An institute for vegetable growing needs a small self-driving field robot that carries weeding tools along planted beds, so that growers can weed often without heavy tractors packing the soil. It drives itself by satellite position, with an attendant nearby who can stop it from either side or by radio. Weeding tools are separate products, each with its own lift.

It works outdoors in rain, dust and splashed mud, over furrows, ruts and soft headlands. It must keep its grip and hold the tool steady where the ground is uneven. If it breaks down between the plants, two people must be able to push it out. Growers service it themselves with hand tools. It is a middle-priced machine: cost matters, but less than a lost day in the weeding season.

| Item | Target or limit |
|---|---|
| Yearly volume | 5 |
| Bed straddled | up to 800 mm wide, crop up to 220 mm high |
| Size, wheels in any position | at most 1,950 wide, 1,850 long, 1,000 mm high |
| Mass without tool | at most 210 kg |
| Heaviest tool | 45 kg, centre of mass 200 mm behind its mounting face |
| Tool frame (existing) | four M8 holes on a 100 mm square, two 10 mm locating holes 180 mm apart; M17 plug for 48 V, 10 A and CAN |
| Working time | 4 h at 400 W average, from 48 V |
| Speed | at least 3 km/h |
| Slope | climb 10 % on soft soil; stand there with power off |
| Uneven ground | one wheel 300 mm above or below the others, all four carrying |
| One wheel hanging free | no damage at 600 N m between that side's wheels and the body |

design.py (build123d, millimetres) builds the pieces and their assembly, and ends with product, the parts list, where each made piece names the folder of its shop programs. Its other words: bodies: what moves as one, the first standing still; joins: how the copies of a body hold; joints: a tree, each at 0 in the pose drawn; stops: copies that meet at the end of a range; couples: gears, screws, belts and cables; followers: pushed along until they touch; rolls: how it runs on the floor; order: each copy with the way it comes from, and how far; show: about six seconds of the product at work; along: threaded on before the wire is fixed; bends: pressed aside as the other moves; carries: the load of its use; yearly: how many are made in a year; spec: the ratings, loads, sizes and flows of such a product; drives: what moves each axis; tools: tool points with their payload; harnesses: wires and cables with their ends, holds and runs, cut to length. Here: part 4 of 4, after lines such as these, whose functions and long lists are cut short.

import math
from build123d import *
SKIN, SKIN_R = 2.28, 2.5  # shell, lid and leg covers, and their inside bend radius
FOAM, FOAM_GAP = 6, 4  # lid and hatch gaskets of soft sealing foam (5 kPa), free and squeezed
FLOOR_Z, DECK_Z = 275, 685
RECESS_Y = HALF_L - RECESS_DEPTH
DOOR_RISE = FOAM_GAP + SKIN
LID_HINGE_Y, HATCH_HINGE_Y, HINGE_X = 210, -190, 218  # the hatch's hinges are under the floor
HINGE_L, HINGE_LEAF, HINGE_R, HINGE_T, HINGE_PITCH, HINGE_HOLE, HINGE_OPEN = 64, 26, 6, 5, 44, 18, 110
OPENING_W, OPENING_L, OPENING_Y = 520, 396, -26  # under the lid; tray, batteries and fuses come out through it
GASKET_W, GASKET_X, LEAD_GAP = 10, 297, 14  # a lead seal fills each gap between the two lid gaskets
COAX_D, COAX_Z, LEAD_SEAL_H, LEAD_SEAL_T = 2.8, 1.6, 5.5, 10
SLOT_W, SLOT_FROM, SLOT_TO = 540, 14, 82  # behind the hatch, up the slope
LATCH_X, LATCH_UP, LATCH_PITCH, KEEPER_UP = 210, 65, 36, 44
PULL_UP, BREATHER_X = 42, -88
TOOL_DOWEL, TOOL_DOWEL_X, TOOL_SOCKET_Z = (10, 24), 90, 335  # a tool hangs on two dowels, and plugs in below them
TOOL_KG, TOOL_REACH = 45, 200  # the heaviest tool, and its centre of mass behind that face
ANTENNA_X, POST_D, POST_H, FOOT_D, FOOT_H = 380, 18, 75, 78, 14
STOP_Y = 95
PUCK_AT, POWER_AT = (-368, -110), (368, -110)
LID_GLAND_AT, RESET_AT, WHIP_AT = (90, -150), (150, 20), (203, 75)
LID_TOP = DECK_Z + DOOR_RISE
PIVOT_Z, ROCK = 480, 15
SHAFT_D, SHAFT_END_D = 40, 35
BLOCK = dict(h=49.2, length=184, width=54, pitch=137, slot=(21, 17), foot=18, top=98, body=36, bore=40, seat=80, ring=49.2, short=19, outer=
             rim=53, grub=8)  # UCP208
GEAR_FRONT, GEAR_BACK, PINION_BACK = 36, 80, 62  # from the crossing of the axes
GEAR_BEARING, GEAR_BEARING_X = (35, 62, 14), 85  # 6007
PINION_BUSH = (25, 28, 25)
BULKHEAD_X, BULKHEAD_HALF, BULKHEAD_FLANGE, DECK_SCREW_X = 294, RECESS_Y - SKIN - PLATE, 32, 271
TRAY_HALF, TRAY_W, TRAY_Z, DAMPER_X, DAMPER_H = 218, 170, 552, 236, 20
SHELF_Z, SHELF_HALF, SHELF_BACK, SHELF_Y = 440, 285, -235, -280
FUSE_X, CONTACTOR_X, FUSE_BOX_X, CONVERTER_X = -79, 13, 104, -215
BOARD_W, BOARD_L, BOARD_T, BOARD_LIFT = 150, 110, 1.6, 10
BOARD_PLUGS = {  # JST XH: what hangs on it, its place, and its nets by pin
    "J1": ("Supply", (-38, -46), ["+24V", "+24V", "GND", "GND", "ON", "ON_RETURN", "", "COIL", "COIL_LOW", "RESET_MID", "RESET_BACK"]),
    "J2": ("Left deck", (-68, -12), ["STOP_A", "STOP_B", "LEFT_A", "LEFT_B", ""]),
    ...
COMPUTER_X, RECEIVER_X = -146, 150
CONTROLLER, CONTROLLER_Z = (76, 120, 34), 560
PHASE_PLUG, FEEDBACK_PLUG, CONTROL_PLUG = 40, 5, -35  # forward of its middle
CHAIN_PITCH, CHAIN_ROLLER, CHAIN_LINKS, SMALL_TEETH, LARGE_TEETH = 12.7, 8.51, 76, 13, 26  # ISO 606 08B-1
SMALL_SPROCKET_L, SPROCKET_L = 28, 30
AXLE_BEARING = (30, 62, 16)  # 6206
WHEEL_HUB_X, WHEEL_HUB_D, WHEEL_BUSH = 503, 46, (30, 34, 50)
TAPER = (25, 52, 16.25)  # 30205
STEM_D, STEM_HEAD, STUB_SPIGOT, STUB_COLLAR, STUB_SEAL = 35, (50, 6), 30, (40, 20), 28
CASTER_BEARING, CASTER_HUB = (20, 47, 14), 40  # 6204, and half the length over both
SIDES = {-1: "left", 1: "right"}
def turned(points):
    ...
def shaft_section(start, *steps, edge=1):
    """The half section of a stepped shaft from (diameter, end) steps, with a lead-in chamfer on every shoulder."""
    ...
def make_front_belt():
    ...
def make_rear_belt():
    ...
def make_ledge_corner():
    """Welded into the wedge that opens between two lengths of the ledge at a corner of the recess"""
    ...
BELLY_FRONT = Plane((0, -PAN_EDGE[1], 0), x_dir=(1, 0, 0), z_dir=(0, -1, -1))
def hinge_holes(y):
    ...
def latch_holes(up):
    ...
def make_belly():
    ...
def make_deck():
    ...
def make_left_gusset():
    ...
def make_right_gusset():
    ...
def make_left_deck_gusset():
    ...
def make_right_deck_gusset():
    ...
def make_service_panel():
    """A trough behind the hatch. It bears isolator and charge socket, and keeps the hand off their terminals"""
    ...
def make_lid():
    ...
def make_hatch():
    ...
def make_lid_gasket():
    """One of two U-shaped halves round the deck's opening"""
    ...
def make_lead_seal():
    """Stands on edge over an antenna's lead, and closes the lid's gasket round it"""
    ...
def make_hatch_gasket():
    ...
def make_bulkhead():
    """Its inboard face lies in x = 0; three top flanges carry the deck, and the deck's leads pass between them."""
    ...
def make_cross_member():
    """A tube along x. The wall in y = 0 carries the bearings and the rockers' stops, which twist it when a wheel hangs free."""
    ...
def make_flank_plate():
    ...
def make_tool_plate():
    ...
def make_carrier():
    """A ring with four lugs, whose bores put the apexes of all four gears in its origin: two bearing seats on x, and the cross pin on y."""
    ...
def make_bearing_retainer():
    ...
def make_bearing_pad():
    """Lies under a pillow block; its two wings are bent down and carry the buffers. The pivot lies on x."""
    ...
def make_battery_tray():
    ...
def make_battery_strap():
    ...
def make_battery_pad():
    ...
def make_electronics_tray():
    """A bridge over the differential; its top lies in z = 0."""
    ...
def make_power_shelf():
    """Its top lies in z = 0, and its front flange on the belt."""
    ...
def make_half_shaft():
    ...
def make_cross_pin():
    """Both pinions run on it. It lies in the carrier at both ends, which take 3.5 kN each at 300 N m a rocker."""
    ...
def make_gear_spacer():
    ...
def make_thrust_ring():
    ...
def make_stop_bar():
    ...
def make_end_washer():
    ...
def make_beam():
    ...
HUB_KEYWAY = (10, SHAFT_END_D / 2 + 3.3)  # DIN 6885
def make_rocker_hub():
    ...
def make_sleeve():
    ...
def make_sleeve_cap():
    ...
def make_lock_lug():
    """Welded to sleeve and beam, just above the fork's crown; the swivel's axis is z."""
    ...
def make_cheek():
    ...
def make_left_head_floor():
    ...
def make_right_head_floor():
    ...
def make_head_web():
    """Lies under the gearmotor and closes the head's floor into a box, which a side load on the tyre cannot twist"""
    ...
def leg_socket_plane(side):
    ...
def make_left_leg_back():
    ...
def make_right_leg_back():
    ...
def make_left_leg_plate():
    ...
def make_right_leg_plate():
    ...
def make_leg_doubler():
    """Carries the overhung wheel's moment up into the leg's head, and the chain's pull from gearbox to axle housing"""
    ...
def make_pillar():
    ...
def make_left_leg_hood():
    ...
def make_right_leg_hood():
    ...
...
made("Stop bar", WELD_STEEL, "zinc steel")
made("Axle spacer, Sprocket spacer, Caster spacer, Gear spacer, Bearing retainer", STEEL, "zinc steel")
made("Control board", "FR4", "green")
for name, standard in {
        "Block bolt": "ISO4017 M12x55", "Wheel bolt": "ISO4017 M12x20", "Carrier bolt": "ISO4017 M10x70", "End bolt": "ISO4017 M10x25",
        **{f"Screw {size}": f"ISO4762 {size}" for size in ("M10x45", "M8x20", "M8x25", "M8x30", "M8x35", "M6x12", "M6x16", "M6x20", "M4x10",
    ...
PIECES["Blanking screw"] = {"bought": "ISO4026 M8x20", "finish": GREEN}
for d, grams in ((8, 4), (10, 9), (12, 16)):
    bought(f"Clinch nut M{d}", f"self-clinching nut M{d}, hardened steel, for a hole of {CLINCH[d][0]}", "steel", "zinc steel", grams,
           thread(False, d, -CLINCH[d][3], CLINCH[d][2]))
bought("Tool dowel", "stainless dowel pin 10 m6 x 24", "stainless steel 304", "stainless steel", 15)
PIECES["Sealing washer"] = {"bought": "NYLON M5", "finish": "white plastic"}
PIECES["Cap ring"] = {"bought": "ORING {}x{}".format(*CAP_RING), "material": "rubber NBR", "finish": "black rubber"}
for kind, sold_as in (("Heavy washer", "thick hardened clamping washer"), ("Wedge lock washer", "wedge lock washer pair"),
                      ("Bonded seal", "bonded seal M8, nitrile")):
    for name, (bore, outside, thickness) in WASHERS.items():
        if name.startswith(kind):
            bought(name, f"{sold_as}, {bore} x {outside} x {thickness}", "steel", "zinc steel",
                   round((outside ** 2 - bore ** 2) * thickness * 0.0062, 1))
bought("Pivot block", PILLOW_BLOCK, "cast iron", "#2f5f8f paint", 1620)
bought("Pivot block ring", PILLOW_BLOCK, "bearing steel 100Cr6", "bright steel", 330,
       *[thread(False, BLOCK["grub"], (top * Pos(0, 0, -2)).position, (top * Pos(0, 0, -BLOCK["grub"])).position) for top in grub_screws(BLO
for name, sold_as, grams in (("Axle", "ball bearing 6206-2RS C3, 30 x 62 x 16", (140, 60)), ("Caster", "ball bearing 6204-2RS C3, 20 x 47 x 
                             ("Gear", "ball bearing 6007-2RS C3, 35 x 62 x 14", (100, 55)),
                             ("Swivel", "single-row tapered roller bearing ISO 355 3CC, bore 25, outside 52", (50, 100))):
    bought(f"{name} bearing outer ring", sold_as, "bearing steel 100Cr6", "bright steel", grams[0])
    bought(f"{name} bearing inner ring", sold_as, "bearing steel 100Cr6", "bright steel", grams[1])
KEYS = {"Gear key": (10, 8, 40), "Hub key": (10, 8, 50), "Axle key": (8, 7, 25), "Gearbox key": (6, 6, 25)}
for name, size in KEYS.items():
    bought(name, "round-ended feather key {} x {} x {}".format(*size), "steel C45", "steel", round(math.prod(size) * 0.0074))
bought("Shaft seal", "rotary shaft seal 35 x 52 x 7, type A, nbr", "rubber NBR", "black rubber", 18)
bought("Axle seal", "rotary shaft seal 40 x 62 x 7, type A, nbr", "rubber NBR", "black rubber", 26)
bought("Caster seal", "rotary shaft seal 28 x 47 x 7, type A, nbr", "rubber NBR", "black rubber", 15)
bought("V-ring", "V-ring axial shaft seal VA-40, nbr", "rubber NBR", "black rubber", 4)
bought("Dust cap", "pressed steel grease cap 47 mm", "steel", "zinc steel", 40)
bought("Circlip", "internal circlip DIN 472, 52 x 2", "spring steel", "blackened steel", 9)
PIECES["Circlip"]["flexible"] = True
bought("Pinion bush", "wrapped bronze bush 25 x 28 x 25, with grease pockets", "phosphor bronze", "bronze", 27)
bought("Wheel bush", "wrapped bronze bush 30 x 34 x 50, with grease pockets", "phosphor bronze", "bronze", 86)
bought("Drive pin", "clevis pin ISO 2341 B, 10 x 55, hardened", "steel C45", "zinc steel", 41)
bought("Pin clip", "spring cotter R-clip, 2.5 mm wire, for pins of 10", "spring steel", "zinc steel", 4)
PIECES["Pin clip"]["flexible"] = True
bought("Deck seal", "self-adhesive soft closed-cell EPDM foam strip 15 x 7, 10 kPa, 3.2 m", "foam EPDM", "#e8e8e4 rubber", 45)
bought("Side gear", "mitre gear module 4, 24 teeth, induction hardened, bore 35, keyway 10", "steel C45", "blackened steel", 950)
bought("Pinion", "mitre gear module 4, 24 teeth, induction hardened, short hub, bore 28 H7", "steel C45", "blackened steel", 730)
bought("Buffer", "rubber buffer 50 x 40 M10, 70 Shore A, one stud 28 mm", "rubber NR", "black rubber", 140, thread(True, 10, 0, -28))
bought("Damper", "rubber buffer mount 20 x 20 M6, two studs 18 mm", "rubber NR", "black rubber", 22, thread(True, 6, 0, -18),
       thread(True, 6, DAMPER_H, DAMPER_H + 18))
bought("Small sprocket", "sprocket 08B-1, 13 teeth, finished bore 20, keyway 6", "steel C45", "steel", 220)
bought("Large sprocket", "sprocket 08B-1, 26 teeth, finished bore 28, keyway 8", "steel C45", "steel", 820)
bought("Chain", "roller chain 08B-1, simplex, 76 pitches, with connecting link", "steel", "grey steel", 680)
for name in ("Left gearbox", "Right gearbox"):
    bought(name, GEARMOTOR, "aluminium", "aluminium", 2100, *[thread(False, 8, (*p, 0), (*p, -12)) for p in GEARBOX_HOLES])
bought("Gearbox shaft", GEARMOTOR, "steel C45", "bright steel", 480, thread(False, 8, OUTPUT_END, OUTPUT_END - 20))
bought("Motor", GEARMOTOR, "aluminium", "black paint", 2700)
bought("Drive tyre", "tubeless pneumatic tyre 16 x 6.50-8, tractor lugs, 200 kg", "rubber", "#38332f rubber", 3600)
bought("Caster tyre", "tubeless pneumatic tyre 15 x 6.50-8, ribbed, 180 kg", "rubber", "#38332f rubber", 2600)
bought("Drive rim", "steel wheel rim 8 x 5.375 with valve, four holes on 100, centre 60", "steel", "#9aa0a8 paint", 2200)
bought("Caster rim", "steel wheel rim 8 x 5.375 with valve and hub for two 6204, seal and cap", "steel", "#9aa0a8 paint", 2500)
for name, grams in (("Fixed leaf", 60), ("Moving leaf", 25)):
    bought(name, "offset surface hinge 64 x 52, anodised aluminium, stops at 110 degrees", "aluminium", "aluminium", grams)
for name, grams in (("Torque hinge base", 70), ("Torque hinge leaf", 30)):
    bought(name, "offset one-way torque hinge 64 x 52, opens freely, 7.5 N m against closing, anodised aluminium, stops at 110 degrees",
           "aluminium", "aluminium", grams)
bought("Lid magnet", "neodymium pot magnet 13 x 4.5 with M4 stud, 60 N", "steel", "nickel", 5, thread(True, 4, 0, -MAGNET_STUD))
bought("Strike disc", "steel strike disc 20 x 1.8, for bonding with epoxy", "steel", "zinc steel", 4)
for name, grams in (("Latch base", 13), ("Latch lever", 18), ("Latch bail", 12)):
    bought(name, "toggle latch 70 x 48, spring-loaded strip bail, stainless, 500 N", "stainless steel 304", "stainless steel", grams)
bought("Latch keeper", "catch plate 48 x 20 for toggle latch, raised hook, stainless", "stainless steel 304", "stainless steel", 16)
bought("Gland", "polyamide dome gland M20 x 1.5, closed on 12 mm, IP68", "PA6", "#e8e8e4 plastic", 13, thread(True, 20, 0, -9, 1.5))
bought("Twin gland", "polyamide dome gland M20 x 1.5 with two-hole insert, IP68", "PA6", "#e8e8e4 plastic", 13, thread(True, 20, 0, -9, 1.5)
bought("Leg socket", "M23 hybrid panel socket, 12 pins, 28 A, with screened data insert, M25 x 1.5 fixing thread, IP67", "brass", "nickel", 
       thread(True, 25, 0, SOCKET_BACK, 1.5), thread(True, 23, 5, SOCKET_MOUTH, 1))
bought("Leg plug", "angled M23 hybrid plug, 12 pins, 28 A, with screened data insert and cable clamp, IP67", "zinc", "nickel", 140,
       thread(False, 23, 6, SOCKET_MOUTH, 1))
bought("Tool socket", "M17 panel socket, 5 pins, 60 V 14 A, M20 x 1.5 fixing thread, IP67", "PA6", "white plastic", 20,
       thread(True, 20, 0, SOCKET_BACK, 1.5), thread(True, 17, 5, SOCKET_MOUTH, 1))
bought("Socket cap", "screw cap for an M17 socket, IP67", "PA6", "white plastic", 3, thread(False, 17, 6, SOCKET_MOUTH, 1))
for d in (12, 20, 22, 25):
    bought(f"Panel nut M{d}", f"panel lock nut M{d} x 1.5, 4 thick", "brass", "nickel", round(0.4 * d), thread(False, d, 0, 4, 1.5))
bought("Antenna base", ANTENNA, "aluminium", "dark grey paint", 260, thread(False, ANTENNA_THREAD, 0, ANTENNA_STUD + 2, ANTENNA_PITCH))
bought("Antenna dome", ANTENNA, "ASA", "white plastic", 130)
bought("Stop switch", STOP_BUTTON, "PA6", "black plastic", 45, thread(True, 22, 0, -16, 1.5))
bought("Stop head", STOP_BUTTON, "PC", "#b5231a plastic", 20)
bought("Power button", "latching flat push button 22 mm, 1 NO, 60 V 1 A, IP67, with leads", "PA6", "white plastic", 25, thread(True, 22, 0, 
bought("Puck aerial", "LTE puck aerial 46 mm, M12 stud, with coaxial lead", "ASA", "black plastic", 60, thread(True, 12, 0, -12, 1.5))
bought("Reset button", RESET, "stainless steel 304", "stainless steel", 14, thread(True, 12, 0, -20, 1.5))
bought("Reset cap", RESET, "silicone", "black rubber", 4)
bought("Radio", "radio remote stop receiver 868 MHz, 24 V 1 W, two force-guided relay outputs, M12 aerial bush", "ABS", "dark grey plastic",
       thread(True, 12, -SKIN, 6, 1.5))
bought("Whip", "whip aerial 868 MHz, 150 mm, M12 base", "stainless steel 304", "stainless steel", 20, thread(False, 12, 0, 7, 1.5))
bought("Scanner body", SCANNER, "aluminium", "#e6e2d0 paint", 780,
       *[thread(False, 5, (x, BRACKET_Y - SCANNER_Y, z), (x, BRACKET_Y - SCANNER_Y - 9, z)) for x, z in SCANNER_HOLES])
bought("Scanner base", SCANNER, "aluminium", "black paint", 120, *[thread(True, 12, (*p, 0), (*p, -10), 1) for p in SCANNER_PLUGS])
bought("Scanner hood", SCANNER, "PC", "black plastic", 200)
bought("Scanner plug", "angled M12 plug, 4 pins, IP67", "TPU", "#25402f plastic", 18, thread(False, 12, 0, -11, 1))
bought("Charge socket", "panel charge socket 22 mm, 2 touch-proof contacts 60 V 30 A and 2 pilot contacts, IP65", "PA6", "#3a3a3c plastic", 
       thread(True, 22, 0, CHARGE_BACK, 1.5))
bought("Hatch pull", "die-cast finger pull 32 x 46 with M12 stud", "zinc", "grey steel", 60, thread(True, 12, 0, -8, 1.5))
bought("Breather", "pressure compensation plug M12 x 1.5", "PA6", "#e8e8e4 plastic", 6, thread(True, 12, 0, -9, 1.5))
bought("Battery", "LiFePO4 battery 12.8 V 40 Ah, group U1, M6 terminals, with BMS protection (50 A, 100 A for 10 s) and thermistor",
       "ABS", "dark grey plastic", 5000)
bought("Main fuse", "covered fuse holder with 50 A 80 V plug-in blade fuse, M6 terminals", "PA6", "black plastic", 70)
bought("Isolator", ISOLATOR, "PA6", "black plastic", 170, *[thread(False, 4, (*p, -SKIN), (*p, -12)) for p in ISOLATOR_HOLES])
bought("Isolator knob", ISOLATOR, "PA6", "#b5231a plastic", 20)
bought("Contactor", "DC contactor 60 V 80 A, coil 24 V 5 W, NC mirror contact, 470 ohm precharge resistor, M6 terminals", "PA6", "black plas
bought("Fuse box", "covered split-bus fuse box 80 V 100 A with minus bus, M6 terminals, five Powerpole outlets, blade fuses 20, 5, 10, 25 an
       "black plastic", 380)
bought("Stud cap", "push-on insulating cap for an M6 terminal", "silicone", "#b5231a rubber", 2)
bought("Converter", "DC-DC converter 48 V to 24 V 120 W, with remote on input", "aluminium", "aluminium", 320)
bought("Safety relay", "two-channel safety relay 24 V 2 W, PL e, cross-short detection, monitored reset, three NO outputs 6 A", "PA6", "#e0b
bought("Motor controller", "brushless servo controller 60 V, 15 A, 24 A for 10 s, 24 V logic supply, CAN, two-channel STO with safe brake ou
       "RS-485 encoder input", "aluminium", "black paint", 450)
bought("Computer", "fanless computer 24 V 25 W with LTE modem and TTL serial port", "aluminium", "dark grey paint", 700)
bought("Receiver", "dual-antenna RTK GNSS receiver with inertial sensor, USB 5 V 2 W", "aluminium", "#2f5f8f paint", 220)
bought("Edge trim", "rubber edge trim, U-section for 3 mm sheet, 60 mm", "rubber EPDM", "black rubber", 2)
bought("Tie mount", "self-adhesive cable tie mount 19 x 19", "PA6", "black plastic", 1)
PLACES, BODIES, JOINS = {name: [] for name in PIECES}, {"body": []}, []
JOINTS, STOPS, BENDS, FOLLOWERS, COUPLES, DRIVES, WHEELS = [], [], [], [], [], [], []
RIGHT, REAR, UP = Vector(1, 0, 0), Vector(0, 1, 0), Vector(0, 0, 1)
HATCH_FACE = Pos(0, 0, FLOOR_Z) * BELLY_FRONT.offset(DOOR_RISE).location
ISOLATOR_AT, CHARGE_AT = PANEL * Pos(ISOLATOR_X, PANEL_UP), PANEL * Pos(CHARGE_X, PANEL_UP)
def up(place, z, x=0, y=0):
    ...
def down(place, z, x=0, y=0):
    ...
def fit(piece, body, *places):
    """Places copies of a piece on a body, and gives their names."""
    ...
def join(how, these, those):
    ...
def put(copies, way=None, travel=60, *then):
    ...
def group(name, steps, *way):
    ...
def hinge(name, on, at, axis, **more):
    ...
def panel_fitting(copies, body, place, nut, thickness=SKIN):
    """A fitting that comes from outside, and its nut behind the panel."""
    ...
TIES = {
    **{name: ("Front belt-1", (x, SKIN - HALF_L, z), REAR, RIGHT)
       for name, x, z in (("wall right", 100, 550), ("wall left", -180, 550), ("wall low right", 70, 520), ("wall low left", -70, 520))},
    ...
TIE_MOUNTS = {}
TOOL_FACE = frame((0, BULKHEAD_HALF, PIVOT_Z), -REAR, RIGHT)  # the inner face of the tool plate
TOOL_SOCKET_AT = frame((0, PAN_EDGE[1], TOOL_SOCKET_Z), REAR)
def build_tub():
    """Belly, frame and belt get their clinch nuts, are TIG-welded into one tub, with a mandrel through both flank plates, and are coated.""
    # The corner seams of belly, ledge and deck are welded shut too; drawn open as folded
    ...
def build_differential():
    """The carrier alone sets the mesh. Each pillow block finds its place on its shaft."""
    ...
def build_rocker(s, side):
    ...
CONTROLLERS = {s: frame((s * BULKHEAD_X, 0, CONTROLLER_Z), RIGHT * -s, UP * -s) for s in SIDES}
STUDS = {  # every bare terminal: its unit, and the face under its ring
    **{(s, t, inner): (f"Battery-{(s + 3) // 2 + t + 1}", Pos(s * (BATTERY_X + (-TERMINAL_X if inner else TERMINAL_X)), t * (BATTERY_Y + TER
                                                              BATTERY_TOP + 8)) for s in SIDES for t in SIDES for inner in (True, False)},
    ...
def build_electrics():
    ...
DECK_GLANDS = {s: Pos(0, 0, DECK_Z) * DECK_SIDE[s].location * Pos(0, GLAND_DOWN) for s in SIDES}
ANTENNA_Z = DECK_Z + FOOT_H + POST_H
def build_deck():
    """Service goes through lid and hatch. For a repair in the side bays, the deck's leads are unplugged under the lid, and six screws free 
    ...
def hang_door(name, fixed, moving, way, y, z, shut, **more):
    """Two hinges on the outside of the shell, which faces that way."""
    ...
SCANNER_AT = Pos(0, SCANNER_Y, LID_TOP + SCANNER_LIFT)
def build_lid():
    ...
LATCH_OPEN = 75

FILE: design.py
def build_hatch():
    hatch, out = fit("Hatch", "hatch", Pos(0, 0, FLOOR_Z)), BELLY_FRONT.z_dir
    gasket = join("glue", fit("Hatch gasket", "body", up(HATCH_FACE, -DOOR_RISE, 0, (SLOT_FROM + SLOT_TO) / 2)), ["Belly-1"])
    pull, breather = (up(HATCH_FACE, 0, x, PULL_UP) for x in (0, BREATHER_X))
    steps = [put(hatch), put(join("press", fit("Clinch nut M5", "hatch", *[Pos(*p, FLOOR_Z - FOAM_GAP)
                                                                           for p in hinge_holes(HATCH_HINGE_Y - HINGE_HOLE)]), hatch), UP, 90),
             *panel_fitting(fit("Hatch pull", "hatch", pull), "hatch", pull, "Panel nut M12"),
             *panel_fitting(fit("Breather", "hatch", breather), "hatch", breather, "Panel nut M12")]
    hinges = hang_door("hatch", "Fixed leaf", "Moving leaf", -1, HATCH_HINGE_Y, FLOOR_Z, hatch + gasket,
                       after={f"{side} latch": LATCH_OPEN for side in SIDES.values()}, holds_by=["Latch bail-1", "Latch keeper-1"])
    keepers = []
    for s, side in SIDES.items():
        place, lever, bail = up(HATCH_FACE, 0, s * LATCH_X, LATCH_UP), f"{side} latch", f"{side} bail"
        latch = fit("Latch base", "hatch", place) + fit("Latch lever", lever, place) + fit("Latch bail", bail, place)
        keepers += fit("Latch keeper", "body", place)
        steps.append(put(latch, out))
        hinge(lever, "hatch", (place * Pos(0, *LEVER_PIN)).position, -RIGHT, range=[0, LATCH_OPEN], holds_by=[latch[2], keepers[-1]])
        hinge(bail, lever, (place * Pos(0, *BAIL_PIN)).position, RIGHT, range=[0, 90])
        STOPS.append({"joint": lever, "at": 0, "between": latch[:2]})
        # A hand lays each bail on its hook, where the closed lever holds it taut
        FOLLOWERS.append({"joint": bail, "between": [latch[2], keepers[-1], *hatch], "toward": -1})

    def screws(body, places, top, bottom, *way_in):
        return [put(fit("Button screw M4", body, *[up(HATCH_FACE, top, *p) for p in places]), out),
                put(fit("Nut M4", body, *[down(HATCH_FACE, bottom, *p) for p in places]), -out, 12, *way_in)]

    steps += screws("hatch", latch_holes(LATCH_UP), 1.5, -SKIN, UP * 60)
    return [put(gasket + keepers, out),
            *screws("body", latch_holes(LATCH_UP + KEEPER_UP), 2 - DOOR_RISE, -DOOR_RISE - SKIN, BELLY_FRONT.y_dir * -50, out * 60),
            *group("hatch unit", steps, BELLY_FRONT.y_dir, 2.2, out * 100), *hinges]


ORDER = [*build_tub(), *build_differential(), *build_rocker(-1, "left"), *build_rocker(1, "right"), *build_electrics(), *build_hatch(), *build_deck(),
         *build_lid()]

# ======== Wiring
# 48 V, 50 A, 16 mm2: four batteries in series -> main fuse -> isolator -> service bus of the fuse box, and -> contactor -> its drive bus.
#     Service bus: charge socket (20 A, AWG12) and converter (5 A, AWG16). Drive bus: each controller (25 A, AWG10) and the tool socket (10 A, AWG16).
#     A drive takes 12.5 A at its rated torque, and 24 A for the 10 s that its controller allows the peak.
# 24 V, 5 A: converter, which the power button on the deck turns on -> control board (board supply), which fuses it for the computer (2 A), the
#     controllers' logic and brakes (2 A), scanner and radio (1 A), and safety relay and its own logic (1 A).
# 5 V: on the control board for its logic; from the computer's USB for the receiver, which feeds both antennas through their coaxial leads.
# Each motor, with its brake and absolute encoder, hangs on the controller of its side by one hybrid cable, which unplugs at the leg. The encoder's
#     two twisted pairs have a screen of their own. Controllers and tool take their orders over CAN (control leads, tool lead).
# Two stop channels each run through both stop buttons (deck harnesses) and the radio (lid harness) to the safety relay (relay lead). Its outputs feed
#     the contactor's coil and both STO inputs of each controller: either way alone takes the torque off, and STO closes the spring brakes.
#     It arms when the reset button (lid harness) is let go, and only if the contactor's mirror contact shows that it has opened.
# The charger's plug bridges the pilot contacts of its socket (charge lead), which keeps the contactor open.

HARNESSES = []
BATTERY_WIRE, SIGNAL_WIRE = "16 mm2 silicone", "AWG22 flex"
MAIN_AMPS, DRIVE_AMPS = 38, 12.5
COLOURS = {"GND": "black", "CAN_H": "yellow", "CAN_L": "green", "24V": "red", "_A": "orange", "_B": "violet"}


def end(on, by, at, out, **more):
    return {"on": on, "by": by, "at": list(at), "out": list(out), **{word: list(v) if isinstance(v, Vector) else v for word, v in more.items()}}


def stud(name, out):
    unit, place = STUDS[name]
    return end(unit, "ring M6", place.position, out, row=Plane(place).z_dir)


def outlet(name):
    return end("Fuse box-1", "Powerpole 2", (FUSE_BOX_X + OUTLETS[name], SHELF_Y + OUTLET_Y, SHELF_Z + BOX_H), UP, row=RIGHT,
               keyed="housing in the colour of its fuse")


def controller_plug(s, by, forward, **more):
    return end(f"Motor controller-{(s + 3) // 2}", by, up(CONTROLLERS[s], CONTROLLER[2], 0, forward).position, RIGHT * -s, row=REAR, **more)


def signals(ref, *far_pins, first=1, amps=0.25):
    """The wires from a plug of the board, from its pin first on, to these pins."""
    nets = [(k, net) for k, net in enumerate(BOARD_PLUGS[ref][2], 1) if net and k >= first]
    return [[net, f"board.{k}", to, f"{SIGNAL_WIRE} {next((colour for key, colour in COLOURS.items() if net.endswith(key)), 'white')}", amps]
            for (k, net), to in zip(nets, far_pins)]


def pins(name, count, first=1):
    return [f"{name}.{first + k}" for k in range(count)]


def pair(net, size, amps):
    return [[net, "box.1", "plug.1", f"{size} silicone red", amps], ["0V", "box.2", "plug.2", f"{size} silicone black", amps]]


def board_plug(ref, **more):
    return {"board": "Control board-1", "ref": ref, **more}


def ties(*names, lift=9):
    return {name: {"tie": TIE_MOUNTS[name], "at": list(Vector(TIES[name][1]) + TIES[name][2] * lift), "along": list(TIES[name][3])} for name in names}


def gland(copy, place):
    return {"by": copy, "at": list(up(place, 10).position), "along": list(Plane(place).z_dir)}


def harness(name, after, ends, runs, holds=None, **conductors):
    HARNESSES.append({"name": name, "after": after, "ends": ends, "holds": holds or {}, "runs": runs, **conductors})


def link(name, net, colour, a, b, *way, holds=None):
    harness(name, "Screw M6x16-4", {"a": a, "b": b}, [["a", *way, "b"]], holds, wires=[[net, "a.1", "b.1", f"{BATTERY_WIRE} {colour}", MAIN_AMPS]])


def feed(name, source, size, amps, plug, *way, holds):
    harness(name, "Screw M6x16-4", {"box": outlet(source), "plug": plug}, [["box", *way, "plug"]], holds, wires=pair(f"+48V_{source.upper()}", size, amps))


def lead(name, after, kind, d, a, b, *way, holds=None, amps=0.05):
    harness(name, after, {"a": a, "b": b}, [["a", *way, "b"]], holds, cables=[{"kind": kind, "d": d, "from": "a", "to": "b", "amps": amps}])


link("Battery minus", "0V", "black", stud((1, -1, True), -REAR), stud("minus bus", REAR), 38)
for s, net in ((1, "+12V"), (-1, "+36V")):
    link(f"{SIDES[s].title()} battery link", net, "blue", stud((s, -1, False), REAR), stud((s, 1, False), -REAR),
         148, f"{SIDES[s]} front member", 101, f"{SIDES[s]} rear member", 148,
         holds=ties(f"{SIDES[s]} front member", f"{SIDES[s]} rear member", lift=9.5))
link("Rear battery link", "BATTERY_MID", "blue", stud((1, 1, True), -REAR), stud((-1, 1, True), -REAR), 315, [70, 118, 452], [-70, 118, 452])
link("Battery plus", "+48V", "red", stud((-1, -1, True), -REAR), stud("main fuse in", REAR), 63)
link("Fuse link", "+48V_FUSED", "red", stud("main fuse out", REAR), stud("isolator in", -BELLY_FRONT.y_dir), 215, [-54, -190, 440], [-54, -165, 370])
link("Isolator link", "+48V_ON", "red", stud("contactor in", REAR), stud("isolator out", -BELLY_FRONT.y_dir), 215, [-20, -190, 440], [-20, -165, 370])
link("Service link", "+48V_ON", "red", stud("contactor in", -REAR), stud("service bus", -RIGHT), 135, [10, -320, 460])
link("Drive link", "+48V_DRIVE", "red", stud("contactor out", RIGHT), stud("drive bus", -RIGHT), 37)
DRIVE_INLETS = {s: end(f"Motor controller-{(s + 3) // 2}", "XT90", up(place, 18, 0, CONTROLLER[1] / 2).position, -REAR, row=UP)
                for s, place in CONTROLLERS.items()}
feed("Left drive feed", "left", "AWG10", DRIVE_AMPS, DRIVE_INLETS[-1], 140, "wall right", 283, "wall left", 230, [-265, -290, 555], "left bulkhead", 95,
     holds=ties("wall right", "wall left", "left bulkhead", lift=10.5))
feed("Right drive feed", "right", "AWG10", DRIVE_AMPS, DRIVE_INLETS[1], 195, [260, -260, 555], "right bulkhead", 95, holds=ties("right bulkhead", lift=10.5))
feed("Converter feed", "converter", "AWG16", 2.5, end("Converter-1", "XT60", (CONVERTER_X + 45, SHELF_Y, SHELF_Z + 20), RIGHT, row=REAR),
     110, "wall low right", 142, "wall low left", 130, holds=ties("wall low right", "wall low left", lift=8))
harness("Charge lead", "@electronics",
        {"box": outlet("charge"), "board": board_plug("J9"),
         "plug": end("Charge socket-1", "solder", up(CHARGE_AT, CHARGE_BACK).position, -BELLY_FRONT.z_dir, row=RIGHT, pitch=5)},
        [["plug", 85, "shelf charge"], ["shelf charge", 205, [70, -255, 510], [115, -295, 520], "box"],
         {"via": ["shelf charge", 235, "tray pilot", 40, "board"], "cover": "twisted"}],
        {**ties("shelf charge"), **ties("tray pilot", lift=6.5)}, wires=pair("+48V_CHARGE", "AWG12", 15) + signals("J9", *pins("plug", 2, 3), amps=0.01))
harness("Tool lead", "@electronics",
        {"box": outlet("tool"), "board": board_plug("J10"),
         "plug": end("Tool socket-1", "solder", up(TOOL_SOCKET_AT, SOCKET_BACK).position, -REAR, row=RIGHT, pitch=3)},
        [["box", 235, [150, -270, 525], [80, -235, 495], "shelf tool", 205, [60, -190, 310], "floor front", 237, "floor rear", 150, "plug"],
         {"via": ["plug", 205, [30, 195, 380], "tool plate", 280, [35, 150, 610], "board"], "cover": "twisted"}],
        ties("shelf tool", "floor front", "floor rear", "tool plate", lift=8),
        wires=pair("+48V_TOOL", "AWG16", 10) + signals("J10", *pins("plug", 3, 3), amps=0.05))
harness("Board supply", "@electronics",
        {"board": board_plug("J1"), "converter": end("Converter-1", "Micro-Fit 2x3", (CONVERTER_X + 20, SHELF_Y + 24, SHELF_Z + 26), REAR, row=RIGHT),
         "coil": end("Contactor-1", "lead", (CONTACTOR_X, SHELF_Y + 23, SHELF_Z + 52), REAR, row=RIGHT, pitch=3)},
        [["board", 41, "tray front"], {"via": ["tray front", 275, [-110, -170, 520], "converter"], "cover": "braid"},
         {"via": ["tray front", 215, "coil"], "cover": "braid"}], ties("tray front", lift=8.5),
        wires=signals("J1", *pins("converter", 4), amps=1.5) + signals("J1", *pins("converter", 2, 5), *pins("coil", 4), first=5))
harness("Relay lead", "@electronics",
        {"board": board_plug("J8"), "relay": end("Safety relay-1", "pluggable 3.81 14", (TOOL_FACE * Pos(RELAY_PLUG)).position, UP, row=REAR)},
        [{"via": ["board", 220, [-15, 110, 625], "relay"], "cover": "braid"}], wires=signals("J8", *pins("relay", 14)))
harness("Computer lead", "@electronics",
        {"board": board_plug("J4"), "computer": end("Computer-1", "Micro-Fit 2x2", (COMPUTER_X, 54, TRAY_Z + 20), REAR, row=RIGHT)},
        [["board", 165, [-95, 85, 605], [-140, 90, 585], "computer"]],
        wires=[[net, f"board.{k}", f"computer.{k}", f"{SIGNAL_WIRE} {colour}", amps]
               for k, (net, colour, amps) in enumerate(zip(BOARD_PLUGS["J4"][2], ("red", "black", "white", "grey"), (1.1, 1.1, 0.01, 0.01)), 1)])
lead("Receiver lead", "@electronics", "USB cable", 3.5, end("Computer-1", "USB-A", (COMPUTER_X + 35, -54, TRAY_Z + 20), -REAR, row=RIGHT),
     end("Receiver-1", "USB-C", (RECEIVER_X - 25, -50, TRAY_Z + 18), -REAR, row=RIGHT), 295, [-60, -120, 580], [70, -120, 580], amps=0.4)
lead("Modem aerial lead", "@deck", "coax RG174", COAX_D, end("Puck aerial-1", "lead", (*PUCK_AT, DECK_Z - 12), -UP),
     end("Computer-1", "SMA", (COMPUTER_X - 35, -54, TRAY_Z + 20), -REAR),
     275, [-BULKHEAD_X, -95, 635], [-210, -125, 590])

PHASES = [("U", "brown", 2.5, DRIVE_AMPS), ("V", "black", 2.5, DRIVE_AMPS), ("W", "grey", 2.5, DRIVE_AMPS)]  # net, colour, mm2, amps
BRAKE = [("BRAKE+", "orange", 0.5, 0.4), ("BRAKE-", "blue", 0.5, 0.4), ("OUTER_SCREEN", "black", 0.75, 0.01)]  # the outer screen ends on both cases
ENCODER = [("ENCODER_5V", "red", 0.25, 0.1), ("ENCODER_0V", "white", 0.25, 0.1), ("DATA+", "green", 0.25, 0.01), ("DATA-", "yellow", 0.25, 0.01),
           ("ENCODER_SCREEN", "grey", 0.25, 0.01)]
for k, (s, side) in enumerate(SIDES.items(), 1):
    socket, motor = leg_socket_plane(s), PLACES["Motor"][k - 1]
    cores = [(f"{side.upper()}_{net}", *rest) for net, *rest in PHASES + BRAKE + ENCODER]
    harness(f"{side.title()} motor leads", f"Motor-{k}",
            {"socket": end(f"Leg socket-{k}", "solder", socket.from_local_coords((-4, 0, SOCKET_BACK)), -socket.z_dir, row=socket.y_dir, pitch=3.5),
             "motor": end(f"Motor-{k}", "lead", (motor * Pos(MOTOR_LEAD)).position, REAR, row=RIGHT, pitch=4)},
            [{"via": ["socket", 125, [s * 595, -190, 445], "motor"], "cover": "braid"}],
            wires=[[net, f"socket.{pin}", f"motor.{pin}", f"{mm2} mm2 silicone {colour}", amps] for pin, (net, colour, mm2, amps) in enumerate(cores[:6], 1)])
    harness(f"{side.title()} encoder lead", f"Motor-{k}",
            {"socket": end(f"Leg socket-{k}", "solder", socket.from_local_coords((8, 0, SOCKET_BACK)), -socket.z_dir,
                           pins={str(pin): list(socket.from_local_coords((8, 1.5 * (pin - 9), SOCKET_BACK))) for pin in range(7, 12)}),
             "motor": end(f"Motor-{k}", "lead", (motor * Pos(ENCODER_LEAD)).position, REAR, row=RIGHT, pitch=1.5)},
            [["socket", 125, [s * 600, -190, 466], "motor"]],
            cables=[{"kind": "5x0.25 screened twisted-pair cable", "d": 5, "from": "socket", "to": "motor",
                     "cores": [[net, str(pin + 6), str(pin), colour, amps] for pin, (net, colour, mm2, amps) in enumerate(cores[6:], 1)]}])
    # The cable goes through its gland and gets its two inner plugs while the deck lies on the bench
    harness(f"{side.title()} motor cable", "@deck",
            {"phases": controller_plug(s, "MR60", PHASE_PLUG, fitted_in_place=True),
             "feedback": controller_plug(s, "Micro-Fit 2x4", FEEDBACK_PLUG, fitted_in_place=True),
             "strip": {"by": "strip", "at": [s * 310, -52, 630], "along": [-s, 0, 0]},
             "leg": end(f"Leg socket-{k}", "M23 12", socket.from_local_coords(ELBOW), UP, drawn=f"Leg plug-{k}")},
            [["strip", 170, "deck", 340, [s * 550, -45, 685], [s * 630, -88, 635], "leg"],
             {"via": ["strip", 155, [s * 235, -48, 615], "phases"], "cover": "braid"},
             {"via": ["strip", 155, [s * 240, -20, 615], "feedback"], "cover": "twisted"}], {"deck": gland(f"Gland-{k}", DECK_GLANDS[s])},
            cables=[{"kind": "11x0.25 screened robot cable, hybrid servo type with screened twisted encoder pairs", "d": 12, "from": "strip", "to": "leg",
                     "cores": [[net, str(pin), str(pin), f"{colour} {mm2} mm2", amps] for pin, (net, colour, mm2, amps) in enumerate(cores, 1)]}],
            wires=[[net, f"strip.{pin}", to, f"{mm2} mm2 flex {colour}", amps]
                   for pin, (to, (net, colour, mm2, amps)) in enumerate(zip(pins("phases", 3) + pins("feedback", 8), cores), 1)])
    harness(f"{side.title()} control lead", "@electronics",
            {"board": board_plug(f"J{k + 5}", keyed="both sockets carry the same nets"), "drive": controller_plug(s, "JST XA 7", CONTROL_PLUG)},
            [{"via": ["board", 265, [s * 100, 25, 622], [s * 215, 33, 615], "drive"], "cover": "twisted"}],
            wires=signals(f"J{k + 5}", *pins("drive", 7), amps=0.5))
    ends = {"board": board_plug(f"J{k + 1}"), "stop": end(f"Stop switch-{k}", "lead", (s * ANTENNA_X, STOP_Y, DECK_Z - 48), -UP, row=REAR, pitch=3)}
    runs = [{"via": ["board", 290, [s * 110, 5, 645], f"{side} deck"], "cover": "braid"}, [f"{side} deck", 150, [s * 350, 88, 615], "stop"]]
    if s > 0:
        ends["power"] = end("Power button-1", "lead", (*POWER_AT, DECK_Z - 30), -UP, row=RIGHT, pitch=3)
        runs.append([f"{side} deck", 245, [335, 30, 668], [345, -70, 655], "power"])
    harness(f"{side.title()} deck harness", "@deck", ends, runs, ties(f"{side} deck", lift=8),
            wires=signals(f"J{k + 1}", *pins("stop", 4), *pins("power", 2), amps=0.05))
    lead(f"{side.title()} antenna lead", "@deck", "coax RG174", COAX_D,
         end(f"Antenna base-{k}", "SMA", (s * (ANTENNA_X - 34), 0, ANTENNA_Z + 10), -UP),
         end("Receiver-1", "SMA", (RECEIVER_X + 25 * (k - 1), -50, TRAY_Z + 18), -REAR, keyed="coloured sleeve"),
         125, [s * 330, -14, 705], "deck",
         *([335, [-150, -60, 630], "tray middle", 250, [60, -90, 595], [130, -120, 590]] if s < 0 else [215, [215, -25, 630], "tray right", 155,
                                                                                                        [190, -105, 565]]),
         holds={**ties("tray middle" if s < 0 else "tray right", lift=6.5),
                "deck": {"by": "tape", "on": "Deck-1", "at": [s * (GASKET_X - GASKET_W / 2), OPENING_Y, DECK_Z + COAX_Z], "along": [1, 0, 0]}})

LID_NETS = BOARD_PLUGS["J5"][2]
harness("Lid harness", "Torque hinge base-2",
        {"board": board_plug("J5"), "computer": end("Computer-1", "RJ45", (COMPUTER_X + 35, 54, TRAY_Z + 20), REAR, row=RIGHT),
         **{name: end("Scanner base-1", "M12 4", up(SCANNER_AT, -39, x + 16, y).position, RIGHT, drawn=f"Scanner plug-{k}", fitted_in_place=True)
            for k, (name, (x, y)) in enumerate(zip(("data", "power"), SCANNER_PLUGS), 1)},
         "reset": end("Reset button-1", "solder", (*RESET_AT, LID_TOP - 20), -UP, row=RIGHT, pitch=4),
         "radio": end("Radio-1", "lead", (WHIP_AT[0] - 28, WHIP_AT[1] - 15, LID_TOP - SKIN - 14), -RIGHT, row=REAR, pitch=2.5)},
        [["data", 155, [50, -190, 735], [75, -165, 752], "gland"], ["power", 150, [62, -135, 725], [80, -130, 750], "gland"],
         ["gland", 165, [90, -120, 645], "lid front", 132, "lid rear"],
         ["lid rear", 125, [125, 20, 655], "reset"], ["lid rear", 120, [115, 50, 672], "radio"],
         {"via": ["lid rear", 355, [105, 160, 668], [150, 190, 620], [145, 110, 572], "tray rear"], "cover": "braid"},
         ["tray rear", 105, "board"], ["tray rear", 205, "computer"]],
        {"gland": gland("Twin gland-1", Pos(*LID_GLAND_AT, LID_TOP)), **ties("lid front", "lid rear", "tray rear", lift=10)},
        wires=signals("J5", *pins("radio", 6), *pins("reset", 2), first=3),
        cables=[{"kind": "Cat5e flex Ethernet cable", "d": 4.5, "from": "computer", "to": "data", "amps": 0.05},
                {"kind": "2x0.34 cable", "d": 4.5, "from": "board", "to": "power",
                 "cores": [[LID_NETS[0], "1", "1", "brown", 0.4], [LID_NETS[1], "2", "3", "blue", 0.4]]}])


def copies(piece, name):
    return [place * piece for place in PLACES[name]]


if __name__ == "__main__":
    assembly = Compound(children=[
        *copies(make_front_belt(), "Front belt"),  # Front belt
        *copies(make_rear_belt(), "Rear belt"),  # Rear belt
        *copies(make_ledge_corner(), "Ledge corner"),  # Ledge corner
        *copies(make_lid(), "Lid"),  # Lid
        *copies(make_hatch(), "Hatch"),  # Hatch
        *copies(make_belly(), "Belly"),  # Belly
        *copies(make_deck(), "Deck"),  # Deck
        *copies(make_left_gusset(), "Left gusset"),  # Left gusset
        *copies(make_right_gusset(), "Right gusset"),  # Right gusset
        *copies(make_left_deck_gusset(), "Left deck gusset"),  # Left deck gusset
        *copies(make_right_deck_gusset(), "Right deck gusset"),  # Right deck gusset
        *copies(make_service_panel(), "Service panel"),  # Service panel
        *copies(make_bulkhead(), "Bulkhead"),  # Bulkhead
        *copies(make_flank_plate(), "Flank plate"),  # Flank plate
        *copies(make_tool_plate(), "Tool plate"),  # Tool plate
        *copies(make_battery_tray(), "Battery tray"),  # Battery tray
        *copies(make_power_shelf(), "Power shelf"),  # Power shelf
        *copies(make_left_leg_hood(), "Left leg hood"),  # Left leg hood
        *copies(make_right_leg_hood(), "Right leg hood"),  # Right leg hood
        *copies(make_leg_side(), "Leg side"),  # Leg side
        *copies(make_cross_member(), "Cross member"),  # Cross member
        *copies(make_carrier(), "Carrier"),  # Carrier
        *copies(make_bearing_pad(), "Bearing pad"),  # Bearing pad
        *copies(make_battery_strap(), "Battery strap"),  # Battery strap
        *copies(make_electronics_tray(), "Electronics tray"),  # Electronics tray
        *copies(make_scanner_bracket(), "Scanner bracket"),  # Scanner bracket
        *copies(make_axle_housing(), "Axle housing"),  # Axle housing
        *copies(make_sleeve_cap(), "Sleeve cap"),  # Sleeve cap
        *copies(make_antenna_post(), "Antenna post"),  # Antenna post
        *copies(make_antenna_foot(), "Antenna foot"),  # Antenna foot
        *copies(make_lid_gasket(), "Lid gasket"),  # Lid gasket
        *copies(make_lead_seal(), "Lead seal"),  # Lead seal
        *copies(make_hatch_gasket(), "Hatch gasket"),  # Hatch gasket
        *copies(make_battery_pad(), "Battery pad"),  # Battery pad
        *copies(make_beam(), "Beam"),  # Beam
        *copies(make_cheek(), "Cheek"),  # Cheek
        *copies(make_left_head_floor(), "Left head floor"),  # Left head floor
        *copies(make_right_head_floor(), "Right head floor"),  # Right head floor
        *copies(make_head_web(), "Head web"),  # Head web
        *copies(make_left_leg_plate(), "Left leg plate"),  # Left leg plate
        *copies(make_right_leg_plate(), "Right leg plate"),  # Right leg plate
        *copies(make_pillar(), "Pillar"),  # Pillar
        *copies(make_left_leg_back(), "Left leg back"),  # Left leg back
        *copies(make_right_leg_back(), "Right leg back"),  # Right leg back
        *copies(make_rocker_hub(), "Rocker hub"),  # Rocker hub
        *copies(make_leg_doubler(), "Leg doubler"),  # Leg doubler
        *copies(make_lock_lug(), "Lock lug"),  # Lock lug
        *copies(make_sleeve(), "Sleeve"),  # Sleeve
        *copies(make_fork_crown(), "Fork crown"),  # Fork crown
        *copies(make_fork_arm(), "Fork arm"),  # Fork arm
        *copies(make_fork_rib(), "Fork rib"),  # Fork rib
        *copies(make_stem(), "Stem"),  # Stem
        *copies(make_stub_axle(), "Stub axle"),  # Stub axle
        *copies(make_half_shaft(), "Half shaft"),  # Half shaft
        *copies(make_cross_pin(), "Cross pin"),  # Cross pin
        *copies(make_gear_spacer(), "Gear spacer"),  # Gear spacer
        *copies(make_thrust_ring(), "Thrust ring"),  # Thrust ring
        *copies(make_bearing_retainer(), "Bearing retainer"),  # Bearing retainer
        *copies(make_wheel_hub(), "Wheel hub"),  # Wheel hub
        *copies(make_axle(), "Axle"),  # Axle
        *copies(make_end_washer(), "End washer"),  # End washer
        *copies(make_stop_bar(), "Stop bar"),  # Stop bar
        *copies(make_axle_spacer(), "Axle spacer"),  # Axle spacer
        *copies(make_sprocket_spacer(), "Sprocket spacer"),  # Sprocket spacer
        *copies(make_caster_spacer(), "Caster spacer"),  # Caster spacer
        *copies(make_control_board(), "Control board"),  # Control board
        *copies(make_hex_bolt(12, 55), "Block bolt"),  # Block bolt
        *copies(make_hex_bolt(12, 20), "Wheel bolt"),  # Wheel bolt
        *copies(make_hex_bolt(10, 70), "Carrier bolt"),  # Carrier bolt
        *copies(make_hex_bolt(10, 25), "End bolt"),  # End bolt
        *copies(make_cap_screw(8, 20), "Screw M8x20"),  # Screw M8x20
        *copies(make_cap_screw(8, 25), "Screw M8x25"),  # Screw M8x25
        *copies(make_cap_screw(8, 30), "Screw M8x30"),  # Screw M8x30
        *copies(make_cap_screw(8, 35), "Screw M8x35"),  # Screw M8x35
        *copies(make_cap_screw(10, 45), "Screw M10x45"),  # Screw M10x45
        *copies(make_cap_screw(6, 12), "Screw M6x12"),  # Screw M6x12
        *copies(make_cap_screw(6, 16), "Screw M6x16"),  # Screw M6x16
        *copies(make_cap_screw(6, 20), "Screw M6x20"),  # Screw M6x20
        *copies(make_cap_screw(4, 10), "Screw M4x10"),  # Screw M4x10
        *copies(make_cap_screw(3, 6), "Screw M3x6"),  # Screw M3x6
        *copies(make_button_screw(5, 10), "Button screw M5x10"),  # Button screw M5x10
        *copies(make_button_screw(5, 16), "Button screw M5x16"),  # Button screw M5x16
        *copies(make_button_screw(4, 10), "Button screw M4"),  # Button screw M4
        *copies(make_lock_nut(4), "Nut M4"),  # Nut M4
        *copies(make_lock_nut(5), "Nut M5"),  # Nut M5
        *copies(make_lock_nut(6), "Nut M6"),  # Nut M6
        *copies(make_lock_nut(8), "Nut M8"),  # Nut M8
        *copies(make_lock_nut(10), "Nut M10"),  # Nut M10
        *copies(make_lock_nut(16), "Nut M16"),  # Nut M16
        *copies(make_washer(*WASHERS["Washer M16"]), "Washer M16"),  # Washer M16
        *copies(make_grub_screw(8, 8), "Grub screw M8"),  # Grub screw M8
        *copies(make_clinch_nut(5), "Clinch nut M5"),  # Clinch nut M5
        *copies(make_clinch_nut(4), "Clinch nut M4"),  # Clinch nut M4
        *copies(make_clinch_nut(6), "Clinch nut M6"),  # Clinch nut M6
        *copies(make_clinch_nut(8), "Clinch nut M8"),  # Clinch nut M8
        *copies(make_clinch_nut(10), "Clinch nut M10"),  # Clinch nut M10
        *copies(make_clinch_nut(12), "Clinch nut M12"),  # Clinch nut M12
        *copies(turned(shaft_section(0, TOOL_DOWEL)), "Tool dowel"),  # Tool dowel
        *copies(make_washer(3, 4.2, BOARD_LIFT), "Standoff"),  # Standoff
        *copies(make_grub_screw(8, 20), "Blanking screw"),  # Blanking screw
        *copies(make_washer(*WASHERS["Sealing washer"]), "Sealing washer"),  # Sealing washer
        *copies(make_cap_ring(), "Cap ring"),  # Cap ring
        *copies(make_washer(*WASHERS["Heavy washer M8"]), "Heavy washer M8"),  # Heavy washer M8
        *copies(make_washer(*WASHERS["Heavy washer M10"]), "Heavy washer M10"),  # Heavy washer M10
        *copies(make_washer(*WASHERS["Heavy washer M12"]), "Heavy washer M12"),  # Heavy washer M12
        *copies(make_washer(*WASHERS["Heavy washer M16"]), "Heavy washer M16"),  # Heavy washer M16
        *copies(make_washer(*WASHERS["Wedge lock washer M8"]), "Wedge lock washer M8"),  # Wedge lock washer M8
        *copies(make_washer(*WASHERS["Wedge lock washer M10"]), "Wedge lock washer M10"),  # Wedge lock washer M10
        *copies(make_washer(*WASHERS["Wedge lock washer M12"]), "Wedge lock washer M12"),  # Wedge lock washer M12
        *copies(make_washer(*WASHERS["Bonded seal"]), "Bonded seal"),  # Bonded seal
        *copies(make_pillow_block(BLOCK), "Pivot block"),  # Pivot block
        *copies(make_block_ring(BLOCK), "Pivot block ring"),  # Pivot block ring
        *copies(make_bearing_outer(*AXLE_BEARING), "Axle bearing outer ring"),  # Axle bearing outer ring
        *copies(make_bearing_inner(*AXLE_BEARING), "Axle bearing inner ring"),  # Axle bearing inner ring
        *copies(make_bearing_outer(*GEAR_BEARING), "Gear bearing outer ring"),  # Gear bearing outer ring
        *copies(make_bearing_inner(*GEAR_BEARING), "Gear bearing inner ring"),  # Gear bearing inner ring
        *copies(make_bearing_outer(*CASTER_BEARING), "Caster bearing outer ring"),  # Caster bearing outer ring
        *copies(make_bearing_inner(*CASTER_BEARING), "Caster bearing inner ring"),  # Caster bearing inner ring
        *copies(make_taper_cup(), "Swivel bearing outer ring"),  # Swivel bearing outer ring
        *copies(make_taper_cone(), "Swivel bearing inner ring"),  # Swivel bearing inner ring
        *copies(make_key(*KEYS["Gear key"]), "Gear key"),  # Gear key
        *copies(make_key(*KEYS["Hub key"]), "Hub key"),  # Hub key
        *copies(make_key(*KEYS["Axle key"]), "Axle key"),  # Axle key
        *copies(make_key(*KEYS["Gearbox key"]), "Gearbox key"),  # Gearbox key
        *copies(make_shaft_seal(STEM_D, TAPER[1]), "Shaft seal"),  # Shaft seal
        *copies(make_shaft_seal(AXLE_COLLAR[0], AXLE_BEARING[1]), "Axle seal"),  # Axle seal
        *copies(make_shaft_seal(STUB_SEAL, CASTER_BEARING[1]), "Caster seal"),  # Caster seal
        *copies(make_bush(*PINION_BUSH), "Pinion bush"),  # Pinion bush
        *copies(make_bush(*WHEEL_BUSH), "Wheel bush"),  # Wheel bush
        *copies(make_v_ring(), "V-ring"),  # V-ring
        *copies(make_dust_cap(), "Dust cap"),  # Dust cap
        *copies(make_circlip(), "Circlip"),  # Circlip
        *copies(make_drive_pin(), "Drive pin"),  # Drive pin
        *copies(make_pin_clip(), "Pin clip"),  # Pin clip
        *copies(make_deck_seal(), "Deck seal"),  # Deck seal
        *copies(make_mitre_gear(SHAFT_END_D, 58, GEAR_BACK, 0, HUB_KEYWAY), "Side gear"),  # Side gear
        *copies(make_mitre_gear(PINION_BUSH[1], 46, PINION_BACK, 0.5), "Pinion"),  # Pinion
        *copies(make_buffer(), "Buffer"),  # Buffer
        *copies(make_damper(), "Damper"),  # Damper
        *copies(make_sprocket(SMALL_TEETH, SMALL_SPROCKET_L, 37, 20, 6, 12.8), "Small sprocket"),  # Small sprocket
        *copies(make_sprocket(LARGE_TEETH, SPROCKET_L, 60, 28, 8, 17.3), "Large sprocket"),  # Large sprocket
        *copies(make_chain(), "Chain"),  # Chain
        *copies(make_gearbox(-1), "Left gearbox"),  # Left gearbox
        *copies(make_gearbox(1), "Right gearbox"),  # Right gearbox
        *copies(make_gearbox_shaft(), "Gearbox shaft"),  # Gearbox shaft
        *copies(make_motor(), "Motor"),  # Motor
        *copies(make_drive_tyre(), "Drive tyre"),  # Drive tyre
        *copies(make_caster_tyre(), "Caster tyre"),  # Caster tyre
        *copies(make_drive_rim(), "Drive rim"),  # Drive rim
        *copies(make_caster_rim(), "Caster rim"),  # Caster rim
        *copies(make_fixed_leaf(), "Fixed leaf"),  # Fixed leaf
        *copies(make_moving_leaf(), "Moving leaf"),  # Moving leaf
        *copies(make_fixed_leaf(), "Torque hinge base"),  # Torque hinge base
        *copies(make_moving_leaf(), "Torque hinge leaf"),  # Torque hinge leaf
        *copies(make_lid_magnet(), "Lid magnet"),  # Lid magnet
        *copies(make_strike_disc(), "Strike disc"),  # Strike disc
        *copies(make_latch_base(), "Latch base"),  # Latch base
        *copies(make_latch_lever(), "Latch lever"),  # Latch lever
        *copies(make_latch_bail(), "Latch bail"),  # Latch bail
        *copies(make_latch_keeper(), "Latch keeper"),  # Latch keeper
        *copies(make_gland(12), "Gland"),  # Gland
        *copies(make_gland(7.8), "Twin gland"),  # Twin gland
        *copies(make_socket(25, 30, 23), "Leg socket"),  # Leg socket
        *copies(make_leg_plug(), "Leg plug"),  # Leg plug
        *copies(make_socket(20, 24, 17), "Tool socket"),  # Tool socket
        *copies(make_socket_cap(), "Socket cap"),  # Socket cap
        *copies(make_panel_nut(12, 17), "Panel nut M12"),  # Panel nut M12
        *copies(make_panel_nut(20, 26), "Panel nut M20"),  # Panel nut M20
        *copies(make_panel_nut(22, 27), "Panel nut M22"),  # Panel nut M22
        *copies(make_panel_nut(25, 30), "Panel nut M25"),  # Panel nut M25
        *copies(make_antenna_base(), "Antenna base"),  # Antenna base
        *copies(make_antenna_dome(), "Antenna dome"),  # Antenna dome
        *copies(make_stop_switch(), "Stop switch"),  # Stop switch
        *copies(make_stop_head(), "Stop head"),  # Stop head
        *copies(make_puck_aerial(), "Puck aerial"),  # Puck aerial
        *copies(make_reset_button(), "Reset button"),  # Reset button
        *copies(make_reset_cap(), "Reset cap"),  # Reset cap
        *copies(make_radio(), "Radio"),  # Radio
        *copies(make_whip(), "Whip"),  # Whip
        *copies(make_scanner_body(), "Scanner body"),  # Scanner body
        *copies(make_scanner_base(), "Scanner base"),  # Scanner base
        *copies(make_scanner_hood(), "Scanner hood"),  # Scanner hood
        *copies(make_scanner_plug(), "Scanner plug"),  # Scanner plug
        *copies(make_charge_socket(), "Charge socket"),  # Charge socket
        *copies(make_hatch_pull(), "Hatch pull"),  # Hatch pull
        *copies(make_power_button(), "Power button"),  # Power button
        *copies(make_breather(), "Breather"),  # Breather
        *copies(make_battery(), "Battery"),  # Battery
        *copies(make_switchgear(30, 30, FUSE_STUD), "Main fuse"),  # Main fuse
        *copies(make_isolator(), "Isolator"),  # Isolator
        *copies(make_isolator_knob(), "Isolator knob"),  # Isolator knob
        *copies(make_fuse_box(), "Fuse box"),  # Fuse box
        *copies(make_stud_cap(), "Stud cap"),  # Stud cap
        *copies(make_safety_relay(), "Safety relay"),  # Safety relay
        *copies(make_switchgear(46, 62, SWITCH_STUD), "Contactor"),  # Contactor
        *copies(make_converter(), "Converter"),  # Converter
        *copies(make_controller(), "Motor controller"),  # Motor controller
        *copies(make_computer(), "Computer"),  # Computer
        *copies(make_receiver(), "Receiver"),  # Receiver
        *copies(make_edge_trim(), "Edge trim"),  # Edge trim
        *copies(make_tie_mount(), "Tie mount"),  # Tie mount
    ])

product = {
    "name": "Rocker-differential field robot for weeding vegetable beds",
    "yearly": 5,
    "pieces": PIECES,
    "bodies": BODIES,
    "joins": JOINS,
    "joints": JOINTS,
    "stops": STOPS,
    "bends": BENDS,
    "followers": FOLLOWERS,
    "couples": COUPLES,
    "drives": DRIVES,
    "rolls": {"along": [0, -1, 0], "wheels": WHEELS},
    "tools": [{"on": "Tool plate-1", "at": [0, RECESS_Y, PIVOT_Z], "payload_kg": TOOL_KG}],
    "carries": [{"on": ["Tool plate-1"], "newtons": 10 * TOOL_KG}],
    "harnesses": HARNESSES,
    "order": ORDER,
    "show": [{"move": {"roll": 700}, "seconds": 1.3},
             {"move": {"roll": 1100, "left rocker": 5}, "seconds": 0.8},
             {"move": {"roll": 1600, "left rocker": -5}, "seconds": 1},
             {"move": {"roll": 1900, "left rocker": 0}, "seconds": 0.7},
             {"move": {"roll": 1650, "left swivel": 180, "right swivel": -180}, "seconds": 1},
             {"move": {"roll": 1200}, "seconds": 0.8},
             {"move": {"lid": HINGE_OPEN}, "seconds": 0.9}],
    "spec": {"grams": 165000, "size": [1470, 1660, 900], "volts": 48, "watts": 400, "run_hours": 4,
             "loads": [{"on": "Tool plate-1", "newtons": 10 * TOOL_KG, "way": [0, 0, -1], "at": [0, RECESS_Y + TOOL_REACH, PIVOT_Z]},
                       {"joint": "left rocker", "newton_metres": 600}]},
}
